**Background**
University and public research laboratories need to dose small liquid flows evenly for hours and to draw liquid back without changing the set-up. They buy by tender, so offers are compared on stated thrust, speed and syringe range, and spares must be available for years. The product is a programmable benchtop syringe pump that infuses and withdraws with one or two syringes. It is a middle-priced instrument, built at 400 a year by a small maker of laboratory instruments.

**Goals**
- Take one or two syringes of 10 µL to 140 mL, with barrels of 6.5 to 41 mm outside diameter.
- Push or pull with 178 N, even when one large syringe carries all of it.
- Reach 127 mm/min, over 137 mm of travel.
- Advance in steps of 0.2 µm or less.
- Let the user free the drive by hand and bring it up to the plunger within seconds.
- Hold position when the power fails, and stop on a blocked line.
- Take commands by keypad with display, by serial line passed on from pump to pump, and by TTL signals.

**Constraints**
- Footprint at most 310 mm wide and 260 mm deep; height at most 190 mm with every control in any position.
- Mass at most 5 kg, because one person carries it between benches.
- Mains of 115 or 230 V through an IEC 60320 C14 inlet, 25 W; safety to IEC 61010-1.
- Serial sockets are 6-position modular jacks; the TTL socket is a 9-pin D-sub.
- Indoor bench use. Salt solutions and solvents will be spilt on the pump and must not reach mains parts.
- No moulds or press tools: the volume pays only for jigs and simple forming plates. Assembly is by hand, with ordinary hand tools.

## Design

**What one large syringe does to the drive**

1. **The hard case is one syringe, not two.** The two syringes lie 35 mm either side of the screw. A 41 mm barrel in a 90° groove has its axis 28 mm above the screw, so its plunger pushes √(35² + 28²) = 45 mm off centre. At 178 N that is 8.0 N·m, which cocks the pusher on its rods. The pusher is 25.4 mm long. At a friction of 0.15 the nut must give 1 + 2 × 0.15 × 45/25.4 = 1.53 times the plunger force, or 272 N.

2. **The thrust closes inside the syringe holder.** The screw's thrust bearings sit in the same aluminium block that holds the barrels. The push on the barrel and the pull on the screw therefore meet there, and the sheet deck carries little of the thrust. It does take the weight and about 41 N from the cocking, 8.0 N·m over the 195.5 mm span.

**Fitting the drive under the barrels**

3. **The motor hangs below the deck.** End block, clear span and holder take 19 + 195.5 + 70 = 284.5 mm. A motor in line adds 40 mm and its rear shaft 10 mm, which makes 334.5 mm against the 310 allowed. It would also stand in the way of large barrels that reach past the holder. A belt to a motor below keeps the case 292 mm wide. The motor hangs 30° toward the front, so that its bracket and stall sensor clear the circuit board along the rear wall.

4. **A 3/8-24 screw and a 2:1 belt.** The lead is 1.058 mm. With 200 steps, sixteenth steps and the belt, one step is 1.058/(2 × 200 × 16) = 0.165 µm. Direct drive gives 0.33 µm and half the thrust, so it fails twice. At 240 rpm on the motor the pusher makes 120 × 1.058 = 127 mm/min.

5. **Torque.** At a friction of 0.15 the screw needs about 0.87 N·mm per newton. For 272 N that is 0.24 N·m, or about 0.13 N·m at the motor with losses. The NEMA 17 stepper, held to 0.7 A, should give 0.2 N·m, and 0.18 at full speed. At a stall I reckon with 415 N at the nut, which is 415/1.53 = 270 N at one large plunger. The angular contact pair allows 730 N. The belt pulls 0.2 N·m/6.37 mm = 31 N, of 39 allowed.

**Freeing the pusher by hand**

6. **A split nut.** With a solid nut, running back 137 mm takes 65 s. Two bronze halves slide apart in a pocket across the pusher. One spring draws them shut against each other, so they float on the screw; a single half pressed from one side would bend it. Half a turn of a knob drives two opposed eccentrics, which part each half by 1.8 mm.

7. **Acme flanks.** Each half carries 136 N. Flanks at 14.5° part it with 136 × tan 14.5° × 0.77 − 136 × 0.1 = 13 N, where 0.77 allows for the arc of thread and 0.1 is the pocket's friction. The spring gives 25 N. A 60° vee thread would part it with about 47 N and jump. The price is a tap made to order. The lead angle of 2.2° locks the thread without a brake.

**Pulling as well as pushing**

8. **The plunger plate** is 3 mm S355 with two notches that catch the plunger caps. One 13 mm stud guides it in the pusher, and a knob draws it in. The worst pull is 42.4 mm from the stud: 270 N × 42.44 mm = 11.5 N·m, or 118 MPa in the stud's 9.95 mm spigot.

9. **The flange bracket** holds the barrels back. It slides to suit the flange, with a gap of 1.5 to 21 mm, and two thumbscrews clamp its arms on hard rubber pads. One syringe puts 178 × 97.5/125 = 139 N on the near arm by simple levers; I design for 147 N, and 222 N at a stall. A screw force of 375 N holds 375 × (0.6 + 0.15) = 281 N, but only 230 N if an arm stands 0.1 mm off its pad. With assumed frictions that is too close to call at a stall: a pull test must show it, or the arms need a positive stop.

**Holding barrels from 6.5 to 41 mm**

10. **Two V-grooves and one spring clamp.** The bar must rise 44.5 mm to rest on the largest barrel, and it has 45. Its spring pulls with 8.5 to 17 N, less than half of the pump's 42 N weight.

**Keeping spills from the mains**

11. **A stepped steel case.** Mains parts sit at the left, from the supply back to the rear panel. Above them the deck has only the end block's two screw holes, on bonded sealing washers. The larger openings are under the holder. Mains tabs have insulated receptacles, and chassis, supply and shell are earthed.

12. **Leads.** No wire goes to the pusher. The four leads from the shell to the board run in clips, clear of belt and disc, with loops that let the shell lie behind the chassis while plugged in. The motor, sensor, display, keypad and supply plugs all differ.

13. **Blocked line.** A slotted disc on the motor's rear shaft runs in an optical fork. Missing pulses switch the driver off.

**Making 400 a year without moulds**

- Case: 1.2 mm DC01, laser cut, folded, powder coated. The nose is rolled and the sides are welded in.
- End block, holder, pusher: 6061-T6, milled and anodised. Bores that must line up are made in one set-up.
- Rods, screw, cam shaft, clamp post: stainless 303, turned; rods and post are ground.
- Half nuts: phosphor bronze, tapped whole, then milled. The seven bushes are one size, turned.
- Brackets and plunger plate: S355, laser cut; the brackets are folded.
- Keypad overlay: polycarbonate film over a forming plate.
- Bought: motor, pulleys, belt, bearings, 12 V supply, display, switch foil, fork, sockets, release and plate knobs.

**Assembly and service**

1. Weld and coat the shell; press the bushes into the blocks.
2. Fit cam, half nuts, cover and plunger plate to the pusher.
3. Clamp the bearings on the screw, slide it into the holder through the waiting pulley and belt, and close it with the ring nut.
4. Add rods, bracket, pusher, end block and clamp. Screw the mechanism to the deck from below. The end block's screws pass notches in the case's left flange, which would otherwise cover 3.5 mm of their washers.
5. Hang the motor. Its slots let it shift 9 mm back, which slackens the belt by 8 mm, and 3 mm forward to tension it.
6. Fit keypad and display, then the chassis with its electronics, plug in, and close.

To change the nut, remove chassis and motor bracket, lift the mechanism off whole, and draw end block and pusher off the rods. This is slow, and I accept it.

**Check against the brief**

- Syringes: met at nominal sizes, with only 0.5 mm of clamp lift to spare at 41 mm. The tolerances of post, spring seat and holder can use that up, so the seat's sleeve must be shortened.
- Thrust 178 N: met by calculation, 270 N at a stall; friction and motor torque to be tested.
- Speed: met by calculation, 127 mm/min. Step: met by calculation, 0.165 µm; single microsteps under load and even flow over hours are to be tested.
- Travel: met by calculation, 153.3 mm with a 9 mm flange gap and a 2.3 mm plate gap, and 153.3 − 12 − 3 = 138.3 mm with both at their widest. A lead screw and guide rods 16 mm shorter would leave only 122 mm there. The end block stands 2.5 mm from the deck's edge, which keeps the case to 292 mm.
- Hand release: met by calculation, about 0.1 N·m at the knob. The nut may engage only once the screw turns, within 0.5 s at full speed.
- Holding without power: met by calculation; the thread locks at any friction above 0.04, and I reckon with 0.15.
- Blocked line: to be tested.
- Controls: keypad, display and sockets are fitted; the control software and the chain of pumps are to be tested.
- Size: met, 292 × 234 mm over the rear switch, and 171.5 mm high with the clamp raised. Swung aside, the clamp bar reaches 14.5 mm past the case, which makes 306.5 mm of width, of 310 allowed.
- Mass: met, 4.3 kg.
- Mains and power: met; the supply accepts 88 to 264 V, and the motor's coils take 2 × 0.7² × 4.7 = 4.6 W, its shaft 4.5 W and the electronics 1.2 W, so 10.3 W before losses, from a 25 W supply.
- Spills and IEC 61010-1: to be tested. Liquid can creep down the clamp post, away from the mains parts. Solvents can crack the polycarbonate overlay above the panel's openings; it should become polyester.
- Tooling: met, with jigs and one forming plate for the keypad overlay.
- Cost: not costed.
- Spares for years: not shown; supply of the bought parts has to be agreed with their makers.

Weak spots:
- The bracket depends on friction, so its pads must stay free of oil.
- At a stall the plunger plate reaches an estimated 300 of 355 MPa beside its stud. At the rated pull it springs about 0.3 mm.
- A guide rod may see half of the cocking moment near an end of travel: 163 MPa rated, but 246 MPa at a stall, about the proof stress of 303. That can bend it for good, so the rods need a stronger steel before release, and repeated stalls need a test.
- There are no limit switches. At the end of infusion the pusher may shove the bracket up to the holder before the motor stalls. This can crush a glass flange; a limit switch must be added.

design.py (build123d, millimetres) builds the pieces and their assembly, and ends with product, the parts list, where each made piece names the folder of its shop programs. Its other words: bodies: what moves as one, the first standing still; joins: how the copies of a body hold; joints: a tree, each at 0 in the pose drawn; after: joints that move first; holds_by: the pair that keeps a setting, or hand, or load; stops: copies that meet at the end of a range; couples: gears, screws, belts and cables; followers: pushed along until they touch; springs: their two ends; cables: drawn only; order: each copy with the way it comes from, and how far; show: about six seconds of the product at work; comes_out: pulls right out; carries: the load of its use; yearly: how many are made in a year; spec: the ratings, loads, sizes and flows of such a product; turn: leaves its place by turning; drives: what moves each axis; tools: tool points with their payload; tolerances: datums, sizes and fits that matter, by piece. Part 1 of 3:

FILE: design.py
"""Two-syringe infusion and withdrawal pump: a stepper, a 2:1 toothed belt and a 3/8-24 Acme lead screw drive the pusher."""

from math import asin, ceil, cos, degrees, floor, pi, radians, sin, sqrt, tan

from build123d import *


# ---- Case
WIDTH, NOSE_Y, REAR_Y = 292, -115, 115
SHEET, PLATE = 1.2, 2.5
FOOT_H, DECK_Z = 6, 86
RISER_Y, STEP_Z, PANEL_SLOPE = -28, 35, 2
NOSE_R, EDGE_R = 10, 6  # inside radii
NOSE_TOP = STEP_Z - (RISER_Y - NOSE_Y) * tan(radians(PANEL_SLOPE))
RETURN_Y, LIP_Z = -92, 58  # the shell's two ends
FLOOR_Z, CEILING_Z, WALL_Y = FOOT_H + SHEET, DECK_Z - SHEET, REAR_Y - SHEET
FLANGE_W, FLANGE_Y, RELIEF, FLANGE_NOTCH = 15, (-86, 104), 1.5, 12  # the sides' bottom flanges
CHASSIS_W, CHASSIS_TOP, CHASSIS_GAP = 288.4, 76, 0.8
CASE_SCREWS = [(side * 137, y) for side in (-1, 1) for y in (-70, 90)]
LIP_SCREWS, LIP_HOLE = [(side * 100, 66) for side in (-1, 1)], 3.8  # x, z
FEET = [(side * 112, y) for side in (-1, 1) for y in (-76, 98)]
VENT, VENT_PITCH, VENT_COUNT = (3, 26), 7, 8
FLOOR_VENTS, REAR_VENTS = (46, 12), [(20, 43), (96, 43)]
CLEAR = {2.5: 2.9, 3: 3.4, 4: 4.5}
PITCH = {2.5: 0.45, 3: 0.5, 4: 0.7, 5: 0.8}
CLINCH_HOLE = {3: 4.2, 4: 5.4}

# ---- Keypad, in the plane of the panel
KEYPAD_Y, KEYPAD, KEYPAD_R = -68.6, (192, 41), 4
FILM, OVERLAY_T = 0.5, 0.3  # switch foil and window; overlay
KEY, WIDE_KEY, KEY_R, KEY_RISE, KEY_PITCH, KEY_ROW = 12.6, 15.8, 2.5, 0.6, 16, 8.2
KEY_WALL = OVERLAY_T * tan(radians(22.5))
DIGIT_X, DISPLAY_X, WIDE_KEY_X = 4.4, -54.6, 25.6
KEYS = ([(DIGIT_X + i * KEY_PITCH, row, KEY) for i in range(6) for row in (KEY_ROW, -KEY_ROW)]
        + [(DISPLAY_X + side * dx, -KEY_ROW, w) for side in (-1, 1) for dx, w in ((KEY_PITCH / 2, KEY), (WIDE_KEY_X, WIDE_KEY))])
WINDOW, WINDOW_R = (62.5, 12.4), 1.5
PANE, SHELL_WINDOW = (68, 16), (63.5, 13)
TAIL_AT, TAIL_SLOT = (12, 17), (24, 3.4)  # the tail's plug passes through
LCD, LCD_HOLES, LCD_DROP = (80, 36), (75, 31), 8  # 16 x 2 character module
PANEL = Pos(0, KEYPAD_Y, NOSE_TOP + (KEYPAD_Y - NOSE_Y) * tan(radians(PANEL_SLOPE))) * Rot(PANEL_SLOPE, 0, 0)

# ---- Mechanism; y and z of its pieces count from the lead screw's axis
AXIS_Y, AXIS_H = 41.5, 16
AXIS_Z = DECK_Z + AXIS_H
BLOCK_W, BLOCK_R, LEAD_IN = 110, 3, 0.3
ROD_Y, ROD_L, BORE, ROD_D = 49.5, 219, 6.35, 6.3  # 1/4 inch bores; the play comes off the shafts
BUSH_D, BUSH_L, BUSH_PRESS = 8, 10, 0.03  # H7/s7
BUSH_BORE = BORE + BUSH_PRESS  # it closes to 1/4 inch as the bush is pressed in
FIX_DEPTH, ROD_SCREW_L = 9, 10
SEAL_D, SEAL_BORE, SEAL_T = 9, 4.6, 1  # bonded sealing washers shut the blocks' screw holes against spills

END_X, END_L, END_TOP = -124.5, 19, 7  # the end block, from its right face
END_ROD_DEPTH, END_BUSH_DEPTH, END_FIX_Y, END_FIX_X = 10, 12, 30, -5.5

HOLDER_X, HOLDER_L, HOLDER_W, HOLDER_R = 71, 70, 125, 1.5  # the holder, from its left face
RIDGE_Y, RIDGE_Z, LEDGE_Z, WALL_Z, BLEND_R = 11, 26, 12.5, 22, 2
VEE_Y, VEE_Z, CHEEK_ANGLE = 35, -1, 30  # 90 degree grooves for barrels of 6.5 to 41 mm
CHEEK_Y = RIDGE_Y + (RIDGE_Z - LEDGE_Z) * tan(radians(CHEEK_ANGLE))
CLAMP_X, CLAMP_SLOT, CLAMP_SLOT_R, CLAMP_Z = 42, (17, 101), 4.2, 4
RING_D, RING_PROUD = 18, 1  # the ring nut that shuts the bearings in
RING_PITCH, RING_L, RING_RECESS, RING_BORE = 1, 5.5, 1, 9.8  # it passes over the lead screw
RING_NOSE, RING_KEY = (16.8, 1.5), (2, 6.65, 2.5)  # diameter, length; a pin spanner's holes: diameter, radius, depth
BEARING_D, BEARING_W, JOURNAL, BEARING_SPLIT = 17, 6, 6, 12  # a matched pair of 706A in an H7 bore
BEARING_X, BEARING_STOP_D = RING_L - RING_PROUD, 14  # shoulder and ring nut bear on the outer rings alone
BEARING_END = BEARING_X + 2 * BEARING_W
ROOM_X, ROOM_R = (BEARING_END + 2, 32.3), 4.2
PULLEY_ROOM, BELT_ROOM = (30, 14.5), (50, 4)  # width, top
HOLDER_ROD_DEPTH, HOLDER_SET_X = 14, 7
HOLDER_FIX = [(x, side * 57) for x in (HOLDER_SET_X, 53) for side in (-1, 1)]
HANGER_FIX = [(27, y) for y in (-43, 32)]
THUMB_X, THUMB_Z = 13, 5.5
THUMB_L, THUMB_TAP = 8, 7.5

SCREW_D, LEAD = 9.525, 25.4 / 24  # 3/8-24
THREAD_ANGLE, THREAD_DEPTH, THREAD_ROOT = 29, 0.57, 0.37  # the Acme form, whose steep flanks hardly part a split nut
SCREW_TAIL, THREAD_X, NECK_D = -134.5, (-122.5, 62), 8.2
SHOULDER_X, LOCKNUT_X = HOLDER_X + BEARING_X, HOLDER_X + BEARING_END
LOCKNUT_H, LOCK_PITCH, LOCK_THREAD_X = 3, 0.75, LOCKNUT_X - 1.2  # M6 x 0.75
STUB_D, STUB_X, PULLEY_W = 5, LOCKNUT_X + LOCKNUT_H + 0.5, 10
SCREW_END, SCREW_FLAT, FLAT = STUB_X + PULLEY_W, 8, 0.5  # a new belt slips past this end
SPANNER_FLATS, SPANNER_X = (7, 6), SHOULDER_X - 4  # across, long; they hold the screw for its locknut

PUSHER_X, PUSHER_L, PUSHER_Z = -7.7, 25.4, (-14.5, 29.5)  # the pusher, from its middle
SCREW_WAY, KNOB_Y, STUD_Z, PIN_Y, PIN_Z = 11, 38.5, 21, 51.5, 10
KNOB_D, KNOB_H, KNOB_RIBS, KNOB_SET_Z, KNOB_GAP = (17.5, 14.5), 15, 24, 4.5, 0.2

# The nut is split. One spring draws its halves shut against each other, so that they float on the screw and put no side load on it;
# they drop in as soon as the thread comes round. Two opposed eccentrics under the release knob force them apart
NUT_ROOM_W, NUT_ROOM_Y, NUT_ROOM_Z = 16, (-18.5, 44.5), (-11, 13)
NUT_PLAY, NUT_FLOAT, NUT_R = 0.08, 0.15, 3.2  # along the screw; up and down; inside corners
NUT_BAND, NUT_ROOM_BAND = 0.03, 0.02  # plus or minus, on the widths of the halves and of their pocket
NUT_W, NUT_LOW, NUT_HIGH = NUT_ROOM_W - NUT_PLAY, NUT_ROOM_Z[0] + NUT_FLOAT, NUT_ROOM_Z[1] - NUT_FLOAT
NUT_FRONT, NUT_BACK, HOOK_Y, NUT_END = -8.5, 23, 30, 42.5
BRIDGE_Z, TAIL_Z, NUT_GAP = 9.5, -6, 0.3  # the front half reaches back over the rear one, whose tail runs on under it
NUT_RELIEF_D, NUT_RELIEF_Y, NUT_SEAT, NUT_EYE_D = 10.4, 1.7, (10.5, 7), 8.5  # the spring's seat: diameter, floor
CAM_D, CRANK_D, CAM_THROW, CAM_IDLE, CAM_BORE = 8.5, 4, 1, 0.2, 6  # shut, both eccentrics stand CAM_IDLE clear
CAM_SHAFT_D, CAM_Z, CAM_TOP, CAM_FLAT_L = CAM_BORE - 0.03, (NUT_ROOM_Z[0] + NUT_GAP, TAIL_Z + NUT_GAP, 0), 40, 9
HOOK_END = KNOB_Y + CAM_THROW - CAM_D / 2 - CAM_IDLE
NUT_EYE_Y = KNOB_Y - CAM_THROW + CRANK_D / 2 + CAM_IDLE - NUT_EYE_D / 2
NUT_LIFT = 2 * CAM_THROW - CAM_IDLE  # each half; it clears the screw even when it has dropped and tipped in its play
STOP_PIN, STOP_REACH, STOP_Z, STOP_ROOM = (2.5, 10), 7.3, 14.5, (21, 9.2, 16)  # it ends the knob's half turn; width, length, top
BALL_D, DETENT_Z, DETENT_HOLE, DETENT_SCREW_L, DETENT_TAP = 3, 23, 2.2, 4, 5.5  # a ball clicks in at shut and at open
BALL_Y = KNOB_Y + CAM_SHAFT_D / 2 + sqrt(BALL_D ** 2 - DETENT_HOLE ** 2) / 2
DOWEL_PRESS = 0.02
COVER, COVER_T, COVER_Y, COVER_R, COVER_GAP = (22, 80), 2, 13, 4, 0.3
COVER_SCREWS, COVER_TAP = [(-6, -22.5), (6, -22.5), (0, ROD_Y)], 4.7

PLUNGER_T, PLATE_GAP, PLATE_OPEN, PLATE_TOP, PLATE_EAR = 3, 2.3, 3, PUSHER_Z[1], 23  # the plunger plate
NOTCH_ANGLE, NOTCH_W = 40, 36  # from the groove's own apex: on any barrel's axis it passes 0.91 of the barrel's diameter, and catches the cap
PLATE_X = PUSHER_L / 2 + PLATE_GAP
ROD_WAY, PIN, PIN_WAY = 7.5, (3, 12), (3.3, 10.5)  # the pins only keep the plate level
# The stud's shank runs in the pusher and takes the plate's cocking. One plunger pulls 42.4 mm from it, with 11.5 N m at a stall of 270 N:
# 54 MPa in the shank and 118 in the spigot, of the 215 that they bear, and about 300 in the plate beside the shoulder, of 355
STUD_BORE, STUD_PLAY, STUD_SHANK_L, STUD_L, STUD_DEPTH, STUD_THREAD_L = 13, 0.04, 17, 35.5, 23, 15
STUD_HOLE, STUD_SPIGOT = 10, 9.95  # with its shoulder clamped on the plate, it is welded all round from the far side and dressed flush

BRACKET_GAP, BRACKET_TRAVEL, BRACKET_TOP, BRACKET_EAR = 9, (-12, 7.5), 10, 20  # the flange bracket
ARM_W, ARM_END, ARM_R = 13, 35, 3
# Each arm is set on a gauge to lie flat on a pad of hard rubber, which ends just past the thumbscrew, so that the arm's tip can't prop it.
# 0.3 N m on the screw is 375 N: at a friction of 0.6 on the pad and 0.15 under the head the arm holds 280 N, and 230 N if it stands 0.1 off.
# One syringe puts 147 N on the near arm, and 222 N at a stall
PAD, PAD_T, PAD_R, PAD_PAST = (15, 12), 0.5, 2, 5
ARM_Y = HOLDER_W / 2 + PAD_T + PLATE
ARM_SLOT_X, ARM_SLOT = THUMB_X - sum(BRACKET_TRAVEL) / 2, (BRACKET_TRAVEL[1] - BRACKET_TRAVEL[0] + 4, CLEAR[4])

BAR, BAR_R, EYE, EYE_Y, EYE_R = (14.4, 95, 6), 3.5, (9.5, 19), 34, 4.2  # the barrel clamp
GRIP_D, GRIP_WAIST, GRIP_H, GRIP_HEAD = 15, 12, 14.5, 3
POST_END, POST_STUD, BAR_HOLE, GRIP_TAP, CLAMP_LIFT = -87.5, 13, 4.2, 8.5, 45
CLIP_Z, CLIP_GROOVE, CLIP_T = -85.7, 5, 0.7  # DIN 6799 size 5
SEAT_FLANGE, SEAT_D, SEAT_BORE, POST_WAY = (12, 2), 9, 6.5, 14
SEAT_L = -AXIS_H - CLAMP_LIFT - CLIP_Z - CLIP_T

# Springs: wire, outside diameter, active coils, free length, fitted length
NUT_SPRING = (1, 10, 10, 41, HOOK_Y - NUT_SEAT[1])  # 25 N shut, 30 N open
DETENT_SPRING = (0.4, 3.1, 8, 10, BLOCK_W / 2 - DETENT_SCREW_L - BALL_Y - BALL_D / 2)  # 5 N
PLATE_SPRING = (0.8, 12, 3, 18, STUD_DEPTH + PLATE_GAP - STUD_SHANK_L)
CLAMP_SPRING = (0.8, 11.5, 18, 112, -AXIS_H - CLIP_Z - CLIP_T - SEAT_FLANGE[1])  # 8.5 N down, 17 N at full lift

# ---- Belt drive and stall sensor
BELT_PITCH, BELT_W, BELT_T, BELT_X, TEETH = 2, 9, 0.75, STUB_X + PULLEY_W / 2, (20, 40)  # 31 N at a stall, of the 39 N that it may pull
PULLEY_R = [n * BELT_PITCH / (2 * pi) - 0.254 for n in TEETH]  # over the teeth
CENTRES, BELT_LEAN = 59.7, 30  # for a belt of 180 mm; the motor hangs toward the front
SLACK, TAKE_UP = 9, 3  # the bracket slides along the deck: back, for 8 mm of slack that lets the belt over the flange, and forward to tension it
MOTOR_X, MOTOR_Y, MOTOR_DROP = 85, -CENTRES * sin(radians(BELT_LEAN)), CENTRES * cos(radians(BELT_LEAN))
MOTOR_Z, MOTOR_W, MOTOR_L, MOTOR_HOLES, MOTOR_PILOT, MOTOR_SHAFT, REAR_SHAFT = AXIS_Z - MOTOR_DROP, 42.3, 40, 31, 22, (5, 24), 10  # NEMA 17
HANGER_W, HANGER_EAR, HANGER_REACH, HANGER_SHOULDER = 44, 25, 21, 20
TAB_W, TAB_L, FORK_HOLES, FORK_EAR = 27, 62, 19, 3.2
FORK_WAY = (12.4, 20)  # the disc runs 2.5 mm clear of the strips beside this window; bend, pilot and hub scatter by 1.3 at most
HUB_X, HUB_D, HUB_L, HUB_SPIGOT, HUB_PLAY = -MOTOR_L - 1, 12, 6, (7.9, 1), 0.02  # x from the motor's face
DISC_D, DISC_T, DISC_BORE, DISC_SLOTS, DISC_SLOT = 48, 0.5, 8, 20, (4.5, 3)  # slots open at the rim: depth, width
FORK_X, TAB_Z = HUB_X - HUB_L - DISC_T / 2, -HANGER_W / 2 - 2 * PLATE

# ---- Electrics
BOARD, BOARD_T, BOARD_R, BOARD_Y, STANDOFF_L = (124, 68), 1.6, 2, 78, 8
BOARD_Z = FOOT_H + STANDOFF_L
BOARD_TOP = BOARD_Z + BOARD_T
BOARD_HOLES, BOARD_HOLE = [(x, y) for x in (-57, -6, 57) for y in (-29, 29)], 3.2
JACK_X, JACK, TTL_X, TTL_H, TTL_HOLES, TTL_WAY = (-40, -23), (13.2, 18, 15), 26, 12.5, 25, (19.5, 11)  # 6P6C jacks, DE-9 socket
SOCKET_Y = WALL_Y - SHEET - BOARD_Y
JACK_PINS, TTL_PINS = (3.18, 16.8), (5.54, 10.9)  # pin 1, from the middle of the mouth
JACK_PEGS, TTL_PEGS = (10.16, 7.9), (TTL_HOLES, 9.5)  # apart, and behind the mouth
POWER_AT, MOTOR_AT, SENSOR_AT, KEYPAD_AT, DISPLAY_AT = (-53, -14), (52, -5), (52, 13), (12, -27), (-33, -27)
SUPPLY_AT, SUPPLY, SUPPLY_HOLES, TERMINAL_PITCH = (-97, 16), (51, 78, 28), 55, 8.25
INLET_AT, INLET_WAY, INLET_HOLES = (-110, 38), (27.5, 31.5), 40  # IEC 60320 C14
SWITCH_AT, SWITCH_WAY = (-72.5, 47), (19.2, 12.9)  # nothing live lies over the board
FLAG, FLAG_WIRE = (4, 7.6, 9.5), (11, 7.3)  # insulated receptacles on the mains tabs, and where the wire leaves
CONTACT_GRIP = 0.04  # a socket's spring is this much narrower than its tab or pin
EARTH_AT, BOND_AT, LUG_T, LUG_L, LUG_H, LUG_TURN = (-108, 76), (-96, 78), 0.8, 14, 1.9, 75
LOCK_T, M4_NUT_H = 0.5, 3.2
TAIL_PLUG, TAIL_PITCH, TAIL_BASE = (20.3, 2.5, 14), 2.54, 3.2
CLIP_WAY, CLIP_WALL, CLIP_L = (26, 4), 1.2, 12  # cable clips
RISER_CLIP_Z, RIBBON_X, DECK_CLIP_Y, MOTOR_CLIP_AT = 60, -50, 80, (52, 62)

LOW, HIGH = (Align.CENTER, Align.CENTER, Align.MIN), (Align.CENTER, Align.CENTER, Align.MAX)
TO_RIGHT, TO_LEFT, TO_FRONT, TO_REAR, DOWN = Rot(0, 90, 0), Rot(0, -90, 0), Rot(90, 0, 0), Rot(-90, 0, 0), Rot(180, 0, 0)


# ---- Shared features
def outline(corners, plane=Plane.XY):
    """A face through corners (u, v) or (u, v, radius)."""
    with BuildSketch() as sketch:
        Polygon(*[c[:2] for c in corners], align=None)
        for u, v, r in (c for c in corners if len(c) == 3):
            fillet(sketch.vertices().sort_by_distance((u, v, 0))[0], r)
    return plane * sketch.sketch


def both_sides(half):
    """The corners of a symmetric outline, from those on its right."""
    return half + [(-c[0], *c[1:]) for c in reversed(half)]


def turned(profile):
    """A solid about Z through (radius, z)."""
    with BuildPart() as body:
        with BuildSketch(Plane.XZ):
            Polygon(*profile, align=None)
        revolve(axis=Axis.Z)
    return body.part


def drilled(d, depth):
    """A blind hole with its lead-in and the drill's point, down from z = 0."""
    r = d / 2
    return turned([(0, 0), (0, -depth - r * tan(radians(20))), (r, -depth), (r, -LEAD_IN), (r + LEAD_IN, 0)])


def reamed(d, depth):
    """A through hole with a lead-in at both ends, down from z = 0."""
    r = d / 2
    return turned([(0, 0), (0, -depth), (r + LEAD_IN, -depth), (r, LEAD_IN - depth), (r, -LEAD_IN), (r + LEAD_IN, 0)])


def tapped(d, depth):
    """A blind thread, drilled three pitches deeper, down from z = 0."""
    core, end = (d - PITCH[d]) / 2, depth + 3 * PITCH[d]
    return turned([(0, 0), (0, -end - core * tan(radians(20))), (core, -end), (core, -depth), (d / 2, -depth), (d / 2, 0)])


def sink(hole, facing, points):
    """Cuts the hole at each point of a face that looks the way of facing."""
    for point in points:
        add(Pos(point) * facing * hole, mode=Mode.SUBTRACT)


def shell_line(inset):
    """The case's side view, inset from its outer skin, from under the nose round to the rear lip."""
    drop = inset / cos(radians(PANEL_SLOPE))
    rise = inset * tan(radians(PANEL_SLOPE))
    return [(NOSE_Y + inset, FOOT_H + inset, NOSE_R + SHEET - inset), (NOSE_Y + inset, NOSE_TOP - drop + rise, NOSE_R + SHEET - inset),
            (RISER_Y + inset, STEP_Z - drop + rise, EDGE_R + inset), (RISER_Y + inset, DECK_Z - inset, EDGE_R + SHEET - inset),
            (REAR_Y - inset, DECK_Z - inset, EDGE_R + SHEET - inset)]


def folded(corner, leg_u, leg_v, t):
    """The section of a square bend: its outer corner, and where its two legs end. The inside radius is t."""
    u, v = corner
    du, dv = (t if leg_u > u else -t), (t if leg_v > v else -t)
    return [(u, v, 2 * t), (leg_u, v), (leg_u, v + dv), (u + du, v + dv, t), (u + du, leg_v), (u, leg_v)]


# ---- Case
DECK_HOLES = ([(END_X + END_FIX_X, AXIS_Y + side * END_FIX_Y) for side in (-1, 1)]
              + [(HOLDER_X + x, AXIS_Y + y) for x, y in HOLDER_FIX + HANGER_FIX])


def deck_cuts():  # under the blocks; over the mains parts there are only the end block's two screws, on sealing washers
    with BuildSketch() as cuts:
        with Locations(*DECK_HOLES):
            Circle(CLEAR[4] / 2)
        with Locations((HOLDER_X + CLAMP_X, AXIS_Y)):
            Circle(POST_WAY / 2)
        with Locations((HOLDER_X, AXIS_Y)):  # belt and pulley are reached from inside the case
            add([room for room, _ in holder_rooms()])
    return cuts.sketch


def panel_cuts():  # under the overlay
    with BuildSketch() as cuts:
        with Locations((DISPLAY_X, KEY_ROW)):
            RectangleRounded(*SHELL_WINDOW, 1)
        with Locations(TAIL_AT):
            SlotOverall(*TAIL_SLOT)
    return cuts.sketch


def make_shell():
    section = [(RETURN_Y, FOOT_H), *shell_line(0), (REAR_Y, LIP_Z), (WALL_Y, LIP_Z), *reversed(shell_line(SHEET)), (RETURN_Y, FLOOR_Z)]
    with BuildPart() as shell:
        extrude(outline(section, Plane.YZ), WIDTH / 2, both=True)
        extrude(Plane.XY.offset(DECK_Z) * deck_cuts(), -SHEET, mode=Mode.SUBTRACT)
        extrude(PANEL * panel_cuts(), 2 * SHEET, both=True, mode=Mode.SUBTRACT)
        with BuildSketch(Plane.XZ.offset(-REAR_Y)):
            with Locations(*LIP_SCREWS):
                Circle(LIP_HOLE / 2)
        extrude(amount=SHEET, mode=Mode.SUBTRACT)
    return shell.part


def side_outline():
    """A side's upright wall, with a relief at each end of its flange."""
    top, (front, rear) = FLOOR_Z + 3 * SHEET, FLANGE_Y
    return [*shell_line(SHEET), (WALL_Y, FLOOR_Z), (rear + RELIEF, FLOOR_Z), (rear + RELIEF, top, 0.6), (rear, top, 0.6), (rear, FLOOR_Z + 2 * SHEET),
            (front, FLOOR_Z + 2 * SHEET), (front, top, 0.6), (front - RELIEF, top, 0.6), (front - RELIEF, FLOOR_Z)]


def make_right_side():
    x = WIDTH / 2
    with BuildPart() as side:
        extrude(outline(side_outline(), Plane.YZ.offset(x)), SHEET, dir=(-1, 0, 0))
        extrude(outline(folded((x, FLOOR_Z), x - FLANGE_W, FLOOR_Z + 2.5 * SHEET, SHEET), Plane.XZ.offset(-FLANGE_Y[0])), FLANGE_Y[1] - FLANGE_Y[0], dir=(0, 1, 0))
        with Locations(*[(x, y, FLOOR_Z) for x, y in CASE_SCREWS if x > 0]):
            Cylinder(CLINCH_HOLE[4] / 2, SHEET, align=LOW, mode=Mode.SUBTRACT)
        with Locations(*[(-x, y, FLOOR_Z) for x, y in DECK_HOLES[:2]]):  # both sides are cut alike; on the left the end block's screws pass here
            Cylinder(FLANGE_NOTCH / 2, SHEET, align=LOW, mode=Mode.SUBTRACT)
    return side.part


def make_left_side():
    with BuildPart() as side:
        add(make_right_side())
        mirror(about=Plane.YZ, mode=Mode.REPLACE)
    return side.part


def chassis_floor_cuts():
    with BuildSketch() as cuts:
        with Locations(*CASE_SCREWS):
            Circle(CLEAR[4] / 2 + 0.25)
        with Locations(*FEET, *[(x, BOARD_Y + y) for x, y in BOARD_HOLES]):
            Circle(CLINCH_HOLE[3] / 2)
        with Locations(*[(SUPPLY_AT[0], SUPPLY_AT[1] + side * SUPPLY_HOLES / 2) for side in (-1, 1)]):
            Circle(CLEAR[3] / 2)
        with Locations(EARTH_AT):
            Circle(2)
        with Locations(FLOOR_VENTS), GridLocations(VENT_PITCH, 0, VENT_COUNT, 1):
            SlotOverall(VENT[1], VENT[0], rotation=90)
    return cuts.sketch


def chassis_rear_cuts():
    """In x and z."""
    with BuildSketch() as cuts:
        with Locations(*LIP_SCREWS, *[(INLET_AT[0] + side * INLET_HOLES / 2, INLET_AT[1]) for side in (-1, 1)]):
            Circle(CLINCH_HOLE[3] / 2)
        with Locations(INLET_AT):
            RectangleRounded(*INLET_WAY, 2)
        with Locations(SWITCH_AT):
            Rectangle(*SWITCH_WAY)
        with Locations(*[(x, BOARD_TOP + JACK[2] / 2) for x in JACK_X]):
            RectangleRounded(JACK[0] - 1, JACK[2] - 1, 0.6)
        with Locations((TTL_X, BOARD_TOP + TTL_H / 2)):
            RectangleRounded(*TTL_WAY, 2)
            with GridLocations(TTL_HOLES, 0, 2, 1):
                Circle(1.6)
        with Locations(*REAR_VENTS), GridLocations(VENT_PITCH, 0, VENT_COUNT, 1):
            SlotOverall(VENT[1], VENT[0], rotation=90)
    return cuts.sketch


def make_chassis():  # floor and rear panel
    with BuildPart() as chassis:
        extrude(outline(folded((WALL_Y, FOOT_H), RETURN_Y + CHASSIS_GAP, CHASSIS_TOP, SHEET), Plane.YZ), CHASSIS_W / 2, both=True)
        extrude(Plane.XY.offset(FOOT_H) * chassis_floor_cuts(), SHEET, mode=Mode.SUBTRACT)
        extrude(Plane.XZ.offset(-WALL_Y) * chassis_rear_cuts(), SHEET, mode=Mode.SUBTRACT)
    return chassis.part


def key_pads(z, inset):
    with BuildSketch(Plane.XY.offset(z)) as pads:
        for x, y, w in KEYS:
            with Locations((x, y)):
                RectangleRounded(w - 2 * inset, KEY - 2 * inset, KEY_R - inset)
    return pads.sketch


def make_keypad_overlay():
    with BuildPart() as overlay:
        with BuildSketch():
            RectangleRounded(*KEYPAD, KEYPAD_R)
            with Locations((DISPLAY_X, KEY_ROW)):
                RectangleRounded(*WINDOW, WINDOW_R, mode=Mode.SUBTRACT)
        extrude(amount=OVERLAY_T)
        extrude(key_pads(OVERLAY_T, 0), KEY_RISE, taper=45)  # 16 embossed keys
        extrude(key_pads(0, KEY_WALL), KEY_RISE, taper=45, mode=Mode.SUBTRACT)
    return overlay.part


def make_display_window():
    with BuildPart() as pane:
        with BuildSketch():
            RectangleRounded(*PANE, 1)
        extrude(amount=FILM)
    return pane.part


# ---- Blocks
def block_outline(bottom, top):
    return both_sides([(BLOCK_W / 2, bottom), (BLOCK_W / 2, top, BLOCK_R)])


def make_end_block():
    with BuildPart() as block:
        extrude(outline(block_outline(-AXIS_H, END_TOP), Plane.YZ), END_L, dir=(-1, 0, 0))
        sink(drilled(BORE, END_ROD_DEPTH + 0.5), TO_RIGHT, [(0, side * ROD_Y, 0) for side in (-1, 1)])
        sink(drilled(BUSH_D, END_BUSH_DEPTH), TO_RIGHT, [(0, 0, 0)])
        sink(tapped(4, FIX_DEPTH), DOWN, [(END_FIX_X, side * END_FIX_Y, -AXIS_H) for side in (-1, 1)])
        with Locations(*[(END_FIX_X, side * ROD_Y, 0) for side in (-1, 1)]):  # the rods' set screws
            Cylinder(2, AXIS_H, align=HIGH, mode=Mode.SUBTRACT)
    return block.part


def holder_outline():
    return both_sides([(HOLDER_W / 2, -AXIS_H), (HOLDER_W / 2, WALL_Z, BLOCK_R), (VEE_Y + WALL_Z - VEE_Z, WALL_Z, BLEND_R),
                       (VEE_Y, VEE_Z), (VEE_Y - LEDGE_Z + VEE_Z, LEDGE_Z, BLEND_R), (CHEEK_Y, LEDGE_Z), (RIDGE_Y, RIDGE_Z, BLEND_R)])


def holder_rooms():  # for the pulley, and for the slanting belt and the fingers that hold the pulley, each with its top
    rooms = []
    for width, top in (PULLEY_ROOM, BELT_ROOM):
        with BuildSketch() as room:
            with Locations((sum(ROOM_X) / 2, 0)):
                RectangleRounded(ROOM_X[1] - ROOM_X[0], width, ROOM_R)
        rooms.append((room.sketch, top))
    return rooms


def holder_plan():
    """Its round corners clear the flange bracket's bends."""
    with BuildSketch() as plan:
        with Locations((HOLDER_L / 2, 0)):
            RectangleRounded(HOLDER_L, HOLDER_W, HOLDER_R)
    return plan.sketch


def make_syringe_holder():
    with BuildPart() as holder:
        extrude(outline(holder_outline(), Plane.YZ), HOLDER_L, dir=(1, 0, 0))
        extrude(holder_plan(), RIDGE_Z + 1, both=True, mode=Mode.INTERSECT)
        with BuildSketch(Plane.XY.offset(CLAMP_Z)):
            with Locations((CLAMP_X, 0)):
                RectangleRounded(*CLAMP_SLOT, CLAMP_SLOT_R)
        extrude(amount=RIDGE_Z, mode=Mode.SUBTRACT)
        for room, top in holder_rooms():
            extrude(Plane.XY.offset(-AXIS_H) * room, AXIS_H + top, mode=Mode.SUBTRACT)
        with Locations(TO_LEFT):  # the ring nut's thread, the bearings' seat and its shoulder
            Cylinder(RING_D / 2, BEARING_X, align=HIGH, mode=Mode.SUBTRACT)
            CounterBoreHole(BEARING_STOP_D / 2, BEARING_D / 2, BEARING_END, depth=ROOM_X[0] + 1)
        sink(drilled(BORE, HOLDER_ROD_DEPTH + 0.5), TO_LEFT, [(0, side * ROD_Y, 0) for side in (-1, 1)])
        sink(reamed(BUSH_D, AXIS_H + CLAMP_Z), DOWN, [(CLAMP_X, 0, -AXIS_H)])
        sink(tapped(4, FIX_DEPTH), DOWN, [(x, y, -AXIS_H) for x, y in HOLDER_FIX + HANGER_FIX])
        sink(tapped(4, THUMB_TAP), TO_FRONT, [(THUMB_X, -HOLDER_W / 2, THUMB_Z)])
        sink(tapped(4, THUMB_TAP), TO_REAR, [(THUMB_X, HOLDER_W / 2, THUMB_Z)])
        with Locations(*[(HOLDER_SET_X, side * ROD_Y, 0) for side in (-1, 1)]):  # the rods' set screws
            Cylinder(2, AXIS_H, align=HIGH, mode=Mode.SUBTRACT)
    return holder.part


def nut_rooms():  # the pocket in which the half nuts slide, and the one in which the cam's stop pin swings, each with its top
    with BuildSketch() as nuts:
        with Locations((0, sum(NUT_ROOM_Y) / 2)):
            SlotOverall(NUT_ROOM_Y[1] - NUT_ROOM_Y[0], NUT_ROOM_W, rotation=90)
    with BuildSketch() as stop:
        with Locations((0, KNOB_Y + STOP_PIN[0] / 2)):
            RectangleRounded(*STOP_ROOM[:2], NUT_R, align=(Align.CENTER, Align.MAX))
    return (nuts.sketch, NUT_ROOM_Z[1]), (stop.sketch, STOP_ROOM[2])


def cover_face(grow=0):
    with BuildSketch() as face:
        with Locations((0, COVER_Y)):
            RectangleRounded(COVER[0] + 2 * grow, COVER[1] + 2 * grow, COVER_R + grow)
    return face.sketch


def make_pusher_block():
    face, lid = PUSHER_L / 2, NUT_ROOM_Z[0]
    with BuildPart() as pusher:
        extrude(outline(block_outline(*PUSHER_Z), Plane.YZ), face, both=True)
        sink(reamed(BUSH_D, PUSHER_L), TO_RIGHT, [(face, side * ROD_Y, 0) for side in (-1, 1)])
        sink(reamed(SCREW_WAY, PUSHER_L), TO_RIGHT, [(face, 0, 0)])
        sink(drilled(*PIN_WAY), TO_RIGHT, [(face, side * PIN_Y, PIN_Z) for side in (-1, 1)])
        with Locations(Pos(face, 0, STUD_Z) * TO_RIGHT):  # the plate's stud and spring
            CounterBoreHole(CLEAR[4] / 2, STUD_BORE / 2, STUD_DEPTH, depth=PUSHER_L)
            Cone(STUD_BORE / 2, STUD_BORE / 2 + LEAD_IN, LEAD_IN, align=HIGH, mode=Mode.SUBTRACT)
        extrude(Plane.XY.offset(lid) * cover_face(COVER_GAP), PUSHER_Z[0] - lid, mode=Mode.SUBTRACT)  # the cover's recess
        for room, top in nut_rooms():
            extrude(Plane.XY.offset(lid) * room, top - lid, mode=Mode.SUBTRACT)
        with Locations((0, KNOB_Y, 0)):
            Cylinder(CAM_BORE / 2, PUSHER_Z[1], align=LOW, mode=Mode.SUBTRACT)
        with Locations(Pos(0, BLOCK_W / 2, DETENT_Z) * TO_REAR):  # the detent's ball, spring and screw
            CounterBoreHole((4 - PITCH[4]) / 2, 2, DETENT_TAP, depth=BLOCK_W / 2 - KNOB_Y)
        sink(tapped(2.5, COVER_TAP), DOWN, [(x, y, lid) for x, y in COVER_SCREWS])
    return pusher.part


# ---- Screw, rods and nut
def screw_profile():
    """Radius and x along the lead screw."""
    r, stub, journal, tail, neck = SCREW_D / 2, STUB_D / 2, JOURNAL / 2, ROD_D / 2, NECK_D / 2
    return [(tail - 0.5, SCREW_TAIL), (tail, SCREW_TAIL + 0.5), (tail, THREAD_X[0]), (neck, THREAD_X[0]), (r, THREAD_X[0] + r - neck),
            (r, THREAD_X[1] - r + neck), (neck, THREAD_X[1]), (neck, SHOULDER_X), (journal, SHOULDER_X), (journal, STUB_X - 0.5),
            (stub, STUB_X), (stub, SCREW_END - 0.5), (stub - 0.5, SCREW_END)]


def thread_turn():
    """One right-handed turn of the lead screw's groove."""
    root, mouth = SCREW_D / 2 - THREAD_DEPTH, SCREW_D / 2 + 0.05
    flank = THREAD_ROOT / 2 + (mouth - root) * tan(radians(THREAD_ANGLE / 2))
    with BuildPart() as groove:
        with BuildSketch(Plane.XZ):
            Polygon((root, -THREAD_ROOT / 2), (mouth, -flank), (mouth, flank), (root, THREAD_ROOT / 2), align=None)
        sweep(path=Helix(LEAD, LEAD, SCREW_D / 2), is_frenet=True)
    return groove.part


def make_lead_screw():
    turn = thread_turn()
    with BuildPart() as screw:
        add(turned([(0, SCREW_TAIL), *screw_profile(), (0, SCREW_END)]))
        with Locations(*[(0, 0, k * LEAD) for k in range(floor(THREAD_X[0] / LEAD) - 1, ceil(THREAD_X[1] / LEAD) + 1)]):
            add(turn, mode=Mode.SUBTRACT)
        with Locations((STUB_D / 2 - FLAT, 0, SCREW_END)):  # for the pulley's set screw
            Box(1, STUB_D, SCREW_FLAT, align=(Align.MIN, Align.CENTER, Align.MAX), mode=Mode.SUBTRACT)
        with Locations((0, 0, SPANNER_X)), PolarLocations(SPANNER_FLATS[0] / 2, 2):  # they also tell where that flat lies
            Box(1, NECK_D, SPANNER_FLATS[1], align=(Align.MIN, Align.CENTER, Align.CENTER), mode=Mode.SUBTRACT)
    return screw.part


def make_guide_rod():
    with BuildPart() as rod:
        Cylinder(ROD_D / 2, ROD_L, align=LOW)
        chamfer(rod.edges().filter_by(GeomType.CIRCLE), 0.5)
    return rod.part


def make_bush():
    with BuildPart() as bush:
        Cylinder((BUSH_D + BUSH_PRESS) / 2, BUSH_L, align=LOW)
        Hole(BUSH_BORE / 2)
        chamfer(bush.edges().filter_by(GeomType.CIRCLE).group_by(Axis.Z)[-1], LEAD_IN)
    return bush.part


def ring_profile():
    """The ring nut's outside, from its nose to its face."""
    nose, r = RING_NOSE[0] / 2, RING_D / 2
    return [(nose, RING_L), (nose, RING_L - RING_NOSE[1] + r - nose), (r, RING_L - RING_NOSE[1]), (r, 0)]


def make_ring_nut():
    with BuildPart() as nut:
        add(turned([(0, RING_L), *ring_profile(), (0, 0)]))
        with Locations((0, 0, RING_L)):
            CounterBoreHole(RING_BORE / 2, BEARING_STOP_D / 2, RING_RECESS)
        with PolarLocations(RING_KEY[1], 2):
            Cylinder(RING_KEY[0] / 2, RING_KEY[2], align=LOW, mode=Mode.SUBTRACT)
    return nut.part


def half_nut_outline():
    """The rear half and its tail, in y and z."""
    top = BRIDGE_Z - NUT_FLOAT
    return [(0, NUT_LOW), (NUT_END, NUT_LOW), (NUT_END, TAIL_Z), (NUT_BACK, TAIL_Z, NUT_R), (NUT_BACK, top, 1), (0, top, NUT_R + NUT_GAP)]


def front_half_nut_outline():
    """The front half, its bridge, and the hook that spring and cam push on, in y and z."""
    hook = TAIL_Z + NUT_GAP
    return [(NUT_FRONT, NUT_LOW, 1), (0, NUT_LOW), (0, BRIDGE_Z, NUT_R), (HOOK_Y, BRIDGE_Z, NUT_R), (HOOK_Y, hook, 0.5), (HOOK_END, hook, 0.5),
            (HOOK_END, NUT_HIGH, 1), (NUT_FRONT, NUT_HIGH, 1)]


def nut_relief(side):
    """It takes the thread's horns off the half on that side, so that a short lift frees the screw."""
    with BuildSketch(Plane.YZ) as relief:
        with Locations((-side * NUT_RELIEF_Y, 0)):
            Circle(NUT_RELIEF_D / 2)
    return relief.sketch


def nut_blank(corners, side):
    with BuildPart() as nut:
        extrude(outline(corners, Plane.YZ), NUT_W / 2, both=True)
        Cylinder(SCREW_D / 2, NUT_ROOM_W, rotation=(0, 90, 0), mode=Mode.SUBTRACT)
        extrude(nut_relief(side), NUT_ROOM_W, both=True, mode=Mode.SUBTRACT)
    return nut.part


def make_half_nut():
    with BuildPart() as nut:
        add(nut_blank(half_nut_outline(), 1))
        with BuildSketch():  # the tail's end is round, like its pocket's
            SlotOverall(2 * NUT_END, NUT_W, rotation=90)
        extrude(amount=NUT_ROOM_W, both=True, mode=Mode.INTERSECT)
        with Locations(Pos(0, NUT_SEAT[1], 0) * TO_REAR):
            Cylinder(NUT_SEAT[0] / 2, NUT_END, align=LOW, mode=Mode.SUBTRACT)
        with Locations((0, NUT_EYE_Y, 0)):
            Hole(NUT_EYE_D / 2)
    return nut.part


def make_front_half_nut():
    return nut_blank(front_half_nut_outline(), -1)


def eccentrics():
    """The lower one pulls the rear half nut back, the upper one pushes the front half forward: each face, and its top."""
    faces = []
    for d, side in ((CRANK_D, -1), (CAM_D, 1)):
        with BuildSketch() as face:
            with Locations((0, side * CAM_THROW)):
                Circle(d / 2)
        faces.append(face.sketch)
    return list(zip(faces, CAM_Z[1:]))


def make_cam_shaft():
    with BuildPart() as cam:
        for low, (face, high) in zip(CAM_Z, eccentrics()):
            extrude(Plane.XY.offset(low) * face, high - low)
        with Locations((0, 0, CAM_Z[2])):
            Cylinder(CAM_SHAFT_D / 2, CAM_TOP - CAM_Z[2], align=LOW)
        chamfer(cam.edges().group_by(Axis.Z)[-1], 0.5)
        with Locations((0, CAM_SHAFT_D / 2 - FLAT, CAM_TOP)):  # for the knob's set screw
            Box(CAM_D, 1, CAM_FLAT_L, align=(Align.CENTER, Align.MIN, Align.MAX), mode=Mode.SUBTRACT)
        with Locations(Pos(0, 0, STOP_Z) * TO_RIGHT):
            Hole((STOP_PIN[0] - DOWEL_PRESS) / 2)
        with Locations(Pos(0, 0, DETENT_Z) * TO_REAR):  # the ball drops into either mouth
            Hole(DETENT_HOLE / 2)
    return cam.part


def make_nut_cover():
    with BuildPart() as cover:
        with BuildSketch():
            add(cover_face())
            with Locations(*COVER_SCREWS):
                Circle(CLEAR[2.5] / 2, mode=Mode.SUBTRACT)
        extrude(amount=COVER_T)
    return cover.part


# ---- Withdrawal plates
def plunger_face():
    """The plate before the holes for its pins, its stud and the rods are drilled; its notches take the plungers' stems."""
    half = NOTCH_W / 2
    knee = VEE_Z + half / tan(radians(NOTCH_ANGLE))
    with BuildSketch() as face:
        add(outline(both_sides([(BLOCK_W / 2, PUSHER_Z[0], 1), (BLOCK_W / 2, PLATE_EAR, 0.8), (VEE_Y + half, PLATE_EAR, 0.8), (VEE_Y + half, knee),
                                (VEE_Y, VEE_Z, 1), (VEE_Y - half, knee), (VEE_Y - half, PLATE_TOP, 2)])))
        Circle(SCREW_WAY / 2, mode=Mode.SUBTRACT)
    return face.sketch


def make_plunger_plate():
    with BuildPart() as plate:
        extrude(plunger_face(), PLUNGER_T, dir=(0, 0, 1))
        with Locations((-PIN_Y, PIN_Z), (PIN_Y, PIN_Z)):
            Hole((PIN[0] - DOWEL_PRESS) / 2)
        with Locations((0, STUD_Z)):
            Hole(STUD_HOLE / 2)
        with GridLocations(2 * ROD_Y, 0, 2, 1):
            Hole(ROD_WAY / 2)
    return plate.part


def stud_profile():
    """From the spigot's end, along the shank, down to the end that the knob screws on."""
    spigot, shank = STUD_SPIGOT / 2, (STUD_BORE - STUD_PLAY) / 2
    return [(spigot - LEAD_IN, PLUNGER_T), (spigot, PLUNGER_T - LEAD_IN), (spigot, 0), (shank, 0), (shank, LEAD_IN - STUD_SHANK_L),
            (shank - LEAD_IN, -STUD_SHANK_L), (2, -STUD_SHANK_L), (2, 0.5 - STUD_L), (1.5, -STUD_L)]


def make_plate_stud():
    with BuildPart() as stud:
        add(turned([(0, PLUNGER_T), *stud_profile(), (0, -STUD_L)]))
    return stud.part


def bracket_face():
    """The flange bracket between its two bends, in y and z."""
    side = ARM_Y - 2 * PLATE
    with BuildSketch() as face:
        add(outline(both_sides([(side, PUSHER_Z[0], 1), (side, BRACKET_EAR, 2), (VEE_Y + BRACKET_EAR - VEE_Z, BRACKET_EAR, 2),
                                (VEE_Y, VEE_Z, 2), (VEE_Y - BRACKET_TOP + VEE_Z, BRACKET_TOP, 3)])))
        Circle(SCREW_WAY / 2, mode=Mode.SUBTRACT)
        with GridLocations(2 * ROD_Y, 0, 2, 1):
            Circle(ROD_WAY / 2, mode=Mode.SUBTRACT)
    return face.sketch


def make_flange_bracket():
    """Its origin lies on the holder's left face."""
    x, y = -BRACKET_GAP - PLATE, ARM_Y
    with BuildPart() as bracket:
        extrude(Plane.YZ.offset(x) * bracket_face(), PLATE, dir=(1, 0, 0))
        for side in (-1, 1):
            extrude(outline(folded((x, side * y), ARM_END, side * (y - 2.5 * PLATE), PLATE), Plane.XY.offset(THUMB_Z)), ARM_W / 2, both=True)
        fillet(bracket.edges().filter_by(Axis.Y).group_by(Axis.X)[-1], ARM_R)
        with BuildSketch(Plane.XZ):
            with Locations((ARM_SLOT_X, THUMB_Z)):
                SlotOverall(*ARM_SLOT)
        extrude(amount=y, both=True, mode=Mode.SUBTRACT)
    return bracket.part


def make_friction_pad():  # NBR of 90 Shore A
    with BuildPart() as pad:
        with BuildSketch():
            with Locations((PAD_PAST - PAD[0] / 2, 0)):
                RectangleRounded(*PAD, PAD_R)
            Circle(CLEAR[4] / 2, mode=Mode.SUBTRACT)
        extrude(amount=PAD_T)
    return pad.part


# ---- Barrel clamp
def make_clamp_bar():
    with BuildPart() as bar:
        with BuildSketch():
            RectangleRounded(*BAR[:2], BAR_R)
            with GridLocations(0, 2 * EYE_Y, 1, 2):
                RectangleRounded(*EYE, EYE_R, mode=Mode.SUBTRACT)
            Circle(BAR_HOLE / 2, mode=Mode.SUBTRACT)
        extrude(amount=BAR[2])
        chamfer(bar.faces().sort_by(Axis.Z)[-1].outer_wire().edges(), LEAD_IN)
    return bar.part


def grip_profile():
    head, waist, foot = GRIP_D / 2, GRIP_WAIST / 2, BAR[0] / 2
    neck = GRIP_H - GRIP_HEAD
    return [(head - 0.5, GRIP_H), (head, GRIP_H - 0.5), (head, neck), (waist, neck - 4), (waist, 4), (foot, 1), (foot, 0)]


def make_clamp_knob():
    with BuildPart() as knob:
        add(turned([(0, GRIP_H), *grip_profile(), (0, 0)]))
        sink(tapped(4, GRIP_TAP), DOWN, [(0, 0, 0)])
    return knob.part


def make_clamp_post():
    with BuildPart() as post:
        with Locations((0, 0, POST_END)):
            Cylinder(ROD_D / 2, CLAMP_Z - POST_END, align=LOW)
        with Locations((0, 0, CLAMP_Z)):
            Cylinder(2, POST_STUD, align=LOW)
        ends = post.edges().filter_by(GeomType.CIRCLE).sort_by(Axis.Z)
        chamfer([ends[0], ends[-1]], 0.5)
        with BuildSketch(Plane.XY.offset(CLIP_Z)):
            Circle(ROD_D)
            Circle(CLIP_GROOVE / 2, mode=Mode.SUBTRACT)
        extrude(amount=CLIP_T + 0.1, mode=Mode.SUBTRACT)
    return post.part


def make_spring_seat():  # its sleeve guides the spring and ends the clamp's lift
    with BuildPart() as seat:
        Cylinder(SEAT_FLANGE[0] / 2, SEAT_FLANGE[1], align=LOW)
        Cylinder(SEAT_D / 2, SEAT_L, align=LOW)
        chamfer(seat.edges().sort_by(Axis.Z)[-1], LEAD_IN)
        Hole(SEAT_BORE / 2)
    return seat.part


def coil(spring):
    wire, outer, _, _, fitted = spring
    with BuildPart() as tube:
        Cylinder(outer / 2, fitted, align=LOW)
        Hole(outer / 2 - wire)
    return tube.part


def make_nut_spring():
    return coil(NUT_SPRING)


def make_detent_spring():
    return coil(DETENT_SPRING)


def make_plate_spring():
    return coil(PLATE_SPRING)


def make_clamp_spring():
    return coil(CLAMP_SPRING)


# ---- Motor bracket and stall disc
HANGER_TOP = CEILING_Z - MOTOR_Z
HANGER_SLOTS = [(HOLDER_X + x - MOTOR_X, y - MOTOR_Y - (SLACK - TAKE_UP) / 2) for x, y in HANGER_FIX]
FORK_TAPS = [(FORK_X + side * FORK_HOLES / 2, 0, TAB_Z) for side in (-1, 1)]


def hanger_face():
    """The motor plate between its bends, in y and z from the motor's axis."""
    half, bend = HANGER_W / 2, HANGER_TOP - 2 * PLATE
    front, gap_front, gap_rear, rear = (y + side * HANGER_EAR / 2 for _, y in HANGER_SLOTS for side in (-1, 1))
    with BuildSketch() as face:
        add(outline([(-half, -half, 3), (half, -half, 3), (rear, HANGER_SHOULDER, 3), (rear, bend), (gap_rear, bend), (gap_rear, bend - 3, 2),
                     (gap_front, bend - 3, 2), (gap_front, bend), (front, bend), (front, HANGER_SHOULDER, 3)]))
        Circle(MOTOR_PILOT / 2 + 0.15, mode=Mode.SUBTRACT)
        with GridLocations(MOTOR_HOLES, MOTOR_HOLES, 2, 2):
            Circle(CLEAR[3] / 2, mode=Mode.SUBTRACT)
    return face.sketch


def hanger_slots():
    with BuildSketch() as slots:
        with Locations(*HANGER_SLOTS):
            SlotCenterToCenter(SLACK + TAKE_UP, CLEAR[4], rotation=90)
    return slots.sketch


def fork_window():
    with BuildSketch() as window:
        with Locations((FORK_X, 0)):
            RectangleRounded(*FORK_WAY, 0.5)
    return window.sketch


def make_motor_bracket():
    ear = folded((0, HANGER_TOP), HANGER_REACH, HANGER_TOP - 2.5 * PLATE, PLATE)
    tab = folded((PLATE, TAB_Z), -TAB_L, TAB_Z + 2.5 * PLATE, PLATE)
    with BuildPart() as bracket:
        extrude(Plane.YZ * hanger_face(), PLATE, dir=(1, 0, 0))
        for _, y in HANGER_SLOTS:
            extrude(outline(ear, Plane.XZ.offset(-y)), HANGER_EAR / 2, both=True)
        extrude(outline(tab, Plane.XZ), TAB_W / 2, both=True)
        extrude(Plane.XY.offset(HANGER_TOP) * hanger_slots(), -PLATE, mode=Mode.SUBTRACT)
        extrude(Plane.XY.offset(TAB_Z) * fork_window(), PLATE, mode=Mode.SUBTRACT)
        with Locations(*FORK_TAPS):
            Cylinder(1.25, PLATE, align=LOW, mode=Mode.SUBTRACT)
    return bracket.part


def make_stall_disc():
    with BuildPart() as disc:
        with BuildSketch():
            Circle(DISC_D / 2)
            Circle(DISC_BORE / 2, mode=Mode.SUBTRACT)
            with PolarLocations(DISC_D / 2, DISC_SLOTS):
                SlotOverall(2 * DISC_SLOT[0], DISC_SLOT[1], mode=Mode.SUBTRACT)
        extrude(amount=DISC_T)
    return disc.part


def make_disc_hub():
    with BuildPart() as hub:
        Cylinder(HUB_D / 2, HUB_L, align=LOW)
        Cylinder(HUB_SPIGOT[0] / 2, HUB_L + HUB_SPIGOT[1], align=LOW)
        Hole((MOTOR_SHAFT[0] + HUB_PLAY) / 2)
        with Locations(Pos(0, 0, HUB_L / 2) * TO_RIGHT):
            Cylinder(1.5, HUB_D, align=LOW, mode=Mode.SUBTRACT)
    return hub.part

def make_main_board():
    with BuildPart() as board:
        with BuildSketch():
            RectangleRounded(*BOARD, BOARD_R)
            with Locations(*BOARD_HOLES):
                Circle(BOARD_HOLE / 2, mode=Mode.SUBTRACT)
            for x, (apart, behind) in (*[(x, JACK_PEGS) for x in JACK_X], (TTL_X, TTL_PEGS)):
                with Locations((x, SOCKET_Y - behind)), GridLocations(apart, 0, 2, 1):
                    Circle(BOARD_HOLE / 2, mode=Mode.SUBTRACT)
        extrude(amount=BOARD_T)
    return board.part


# ---- Bought units
def make_switch_foil():
    with BuildPart() as foil:
        with BuildSketch():
            RectangleRounded(KEYPAD[0] - 0.4, KEYPAD[1] - 0.4, KEYPAD_R)
            with Locations((DISPLAY_X, KEY_ROW)):
                RectangleRounded(PANE[0] + 0.6, PANE[1] + 0.6, 1, mode=Mode.SUBTRACT)
        extrude(amount=FILM)
        with Locations(*[(x, y, FILM) for x, y, _ in KEYS]):
            Cone(4.2, 2, KEY_RISE - 0.1, align=LOW)  # snap domes
    return foil.part


def make_display():
    with BuildPart() as display:
        Box(*LCD, 1.6, align=HIGH)
        with GridLocations(*LCD_HOLES, 2, 2):
            Hole(CLEAR[2.5] / 2)
        Box(71, 24, LCD_DROP - 0.5, align=LOW)
        with Locations((0, 0, LCD_DROP - 0.5)):
            Box(64.5, 14.5, 0.4, align=HIGH, mode=Mode.SUBTRACT)
        with Locations((-13, LCD_HOLES[1] / 2, -1.6)):
            Box(41, 4, 5, align=HIGH)  # the ribbon's soldered transition
    return display.part


def make_motor_stator():
    with BuildPart() as stator:
        for start, end, corner in ((0, 9, 4), (9, MOTOR_L - 10, 6), (MOTOR_L - 10, MOTOR_L, 4)):
            with BuildSketch(Plane.XY.offset(-start)) as section:
                Rectangle(MOTOR_W, MOTOR_W)
                chamfer(section.vertices(), corner)
            extrude(amount=start - end)
        Cylinder(MOTOR_PILOT / 2, 2, align=LOW)
        with Locations((0, MOTOR_W / 2 + 2, 5 - MOTOR_L)):
            Box(10, 4, 7)  # lead outlet
        with Locations((0, 0, -MOTOR_L / 2)):
            Cylinder(13, MOTOR_L - 16, mode=Mode.SUBTRACT)
        Hole(MOTOR_SHAFT[0] / 2 + 0.02)
        with GridLocations(MOTOR_HOLES, MOTOR_HOLES, 2, 2):
            Cylinder(1.5, 4.5, align=HIGH, mode=Mode.SUBTRACT)
    return stator.part


def make_motor_rotor():
    d, length = MOTOR_SHAFT
    with BuildPart() as rotor:
        with Locations((0, 0, -MOTOR_L - REAR_SHAFT)):
            Cylinder(d / 2, REAR_SHAFT + MOTOR_L + length, align=LOW)
        chamfer(rotor.edges().filter_by(GeomType.CIRCLE), LEAD_IN)
        with Locations((0, 0, -MOTOR_L / 2)):
            Cylinder(12.8, MOTOR_L - 16.2)
        with Locations((d / 2 - FLAT, 0, 3), (d / 2 - FLAT, 0, HUB_X - length)):
            Box(1, d, length, align=(Align.MIN, Align.CENTER, Align.MIN), mode=Mode.SUBTRACT)
    return rotor.part


def pulley_teeth(size):
    """A 2 mm pitch pulley's section."""
    with BuildSketch() as teeth:
        Circle(PULLEY_R[size])
        with PolarLocations(PULLEY_R[size] - 0.2, TEETH[size]):
            Circle(0.56, mode=Mode.SUBTRACT)
    return teeth.sketch


FLANGE_D, SMALL_HUB_L = 16, 7
SMALL_SET_Z = (PULLEY_W + SMALL_HUB_L + 1) / 2


def make_motor_pulley():
    with BuildPart() as wheel:
        extrude(pulley_teeth(0), PULLEY_W / 2, both=True)
        with Locations((0, 0, -PULLEY_W / 2)):
            Cylinder(FLANGE_D / 2, 1, align=HIGH)
        with Locations((0, 0, PULLEY_W / 2)):
            Cylinder(FLANGE_D / 2, SMALL_HUB_L, align=LOW)
        Hole(MOTOR_SHAFT[0] / 2)
        with Locations(Pos(0, 0, SMALL_SET_Z) * TO_RIGHT):
            Cylinder(1.5, FLANGE_D, align=LOW, mode=Mode.SUBTRACT)
    return wheel.part


def make_screw_pulley():
    with BuildPart() as wheel:
        extrude(pulley_teeth(1), PULLEY_W / 2, both=True)
        Hole(STUB_D / 2)
        with Locations(TO_RIGHT):
            Cylinder(1.5, PULLEY_R[1], align=LOW, mode=Mode.SUBTRACT)
    return wheel.part


def make_belt():
    """About the screw's axis; the motor lies toward +x."""
    lean = asin((PULLEY_R[1] - PULLEY_R[0]) / CENTRES)
    with BuildPart() as belt:
        for grow, mode in ((BELT_T, Mode.ADD), (0, Mode.SUBTRACT)):
            small, large = (r + grow for r in PULLEY_R)
            a, b = (large * sin(lean), large * cos(lean)), (CENTRES + small * sin(lean), small * cos(lean))
            with BuildSketch():
                with BuildLine():
                    Line(a, b)
                    ThreePointArc(b, (CENTRES + small, 0), (b[0], -b[1]))
                    Line((b[0], -b[1]), (a[0], -a[1]))
                    ThreePointArc((a[0], -a[1]), (-large, 0), a)
                make_face()
            extrude(amount=BELT_W / 2, both=True, mode=mode)
    return belt.part


def make_bearing_outer():
    return ring(BEARING_D, BEARING_SPLIT, BEARING_W)


def make_bearing_inner():
    return ring(BEARING_SPLIT - 0.1, JOURNAL, BEARING_W)


def make_optical_fork():
    with BuildPart() as fork:
        with BuildSketch():
            SlotOverall(FORK_HOLES + 6.3, 6.3)
            with GridLocations(FORK_HOLES, 0, 2, 1):
                Circle(1.6, mode=Mode.SUBTRACT)
        extrude(amount=FORK_EAR)
        with GridLocations(7.6, 0, 2, 1):
            Box(4.4, 6.3, 11, align=LOW)
    return fork.part


def knob(bore, depth):
    foot, top = (d / 2 for d in KNOB_D)
    with BuildPart() as body:
        Cone(foot, top, KNOB_H, align=LOW)
        fillet(body.edges().sort_by(Axis.Z)[-1], 1.2)
        with PolarLocations((foot + top) / 2 + 0.2, KNOB_RIBS, start_angle=180 / KNOB_RIBS):
            with Locations(Pos(0, 0, KNOB_H / 2) * Rot(0, -degrees(asin((foot - top) / KNOB_H)), 0)):
                Box(0.8, 0.8, KNOB_H + 2, rotation=(0, 0, 45), mode=Mode.SUBTRACT)
        Cylinder(bore / 2, depth, align=LOW, mode=Mode.SUBTRACT)
    return body.part


def make_release_knob():
    with BuildPart() as body:
        add(knob(CAM_BORE, 11))
        with Locations(Pos(0, 0, KNOB_SET_Z) * TO_REAR):
            Cylinder(1.5, KNOB_D[0], align=LOW, mode=Mode.SUBTRACT)
        with Locations((0, 0, KNOB_H)):  # the index line points to the front when the nut is shut
            Box(0.8, KNOB_D[0], 0.4, align=(Align.CENTER, Align.MAX, Align.MAX), mode=Mode.SUBTRACT)
    return body.part


def make_plate_knob():
    return knob(4, 12)


def make_thumbscrew():
    with BuildPart() as screw:
        with BuildSketch(Plane.XY.offset(1.5)):
            Circle(8)
            with PolarLocations(8.2, 30):
                Circle(0.5, mode=Mode.SUBTRACT)
        extrude(amount=4.5)
        with BuildSketch(screw.faces().sort_by(Axis.Z)[-1]):  # the cap's face is sunk between its rim and its middle
            Circle(6.5)
            Circle(2, mode=Mode.SUBTRACT)
        extrude(amount=-0.4, mode=Mode.SUBTRACT)
        Cylinder(4.5, 1.5, align=LOW)
        Cylinder(2, THUMB_L, align=HIGH)
    return screw.part


def make_foot():
    with BuildPart() as foot:
        Cone(8, 7, FOOT_H, align=LOW)
        with Locations((0, 0, FOOT_H)):
            CounterBoreHole(1.6, 3.3, FOOT_H / 2)
    return foot.part


def make_power_supply():
    w, length, h = SUPPLY
    with BuildPart() as supply:
        Box(w, length, h, align=LOW)
        with Locations((0, length / 2, 8)):
            Box(w - 3, 20, h, align=LOW, mode=Mode.SUBTRACT)
        with Locations((0, length / 2 + 2, 6)):
            Box(5 * TERMINAL_PITCH + 2, 24, 13, align=LOW)  # L, N, earth, 0 V, +12 V under a cover
            with Locations((0, 0, 13)), GridLocations(TERMINAL_PITCH, 0, 5, 1):
                Cylinder(2.5, 1, align=HIGH, mode=Mode.SUBTRACT)
        with Locations((0, -4, h)), GridLocations(8, 8, 5, 7):
            Cylinder(2, 1, align=HIGH, mode=Mode.SUBTRACT)
        with GridLocations(0, SUPPLY_HOLES, 1, 2):
            Cylinder(1.5, 5, align=LOW, mode=Mode.SUBTRACT)
    return supply.part


def make_mains_inlet():
    """Its flange lies on z = 0 and faces +z."""
    with BuildPart() as inlet:
        with BuildSketch():
            add(outline(both_sides([(15.5, -17.5, 2), (26, 0, 5), (15.5, 17.5, 2)])))
            with GridLocations(INLET_HOLES, 0, 2, 1):
                Circle(CLEAR[3] / 2, mode=Mode.SUBTRACT)
        extrude(amount=2.5)
        with BuildSketch():
            RectangleRounded(INLET_WAY[0] - 0.4, INLET_WAY[1] - 0.4, 2)
        extrude(amount=-17)
        extrude(outline(both_sides([(12.2, -3, 1), (12.2, 8.5), (7.5, 13.3)]), Plane.XY.offset(2.5)), 17, dir=(0, 0, -1), mode=Mode.SUBTRACT)
        with Locations((-7, 3, -15), (7, 3, -15), (0, 7, -15)):
            Box(2, 4, 14, align=LOW)
            Box(0.8, 4.8, 9, align=HIGH)
        with Locations((0, -10, 2.5)):
            Box(23, 8, 1, align=LOW)  # fuse drawer
    return inlet.part


def make_power_switch():
    with BuildPart() as switch:
        Box(21, 15, 2, align=LOW)
        extrude(outline([(-8.3, 2), (8.3, 2), (8.3, 5.1), (-8.3, 3.1)], Plane.XZ), 5, both=True)
        Box(19, 12.7, 11, align=HIGH)
        with Locations((-3.5, 0, -11), (3.5, 0, -11)):
            Box(0.8, 4.8, 6.1, align=HIGH)
    return switch.part
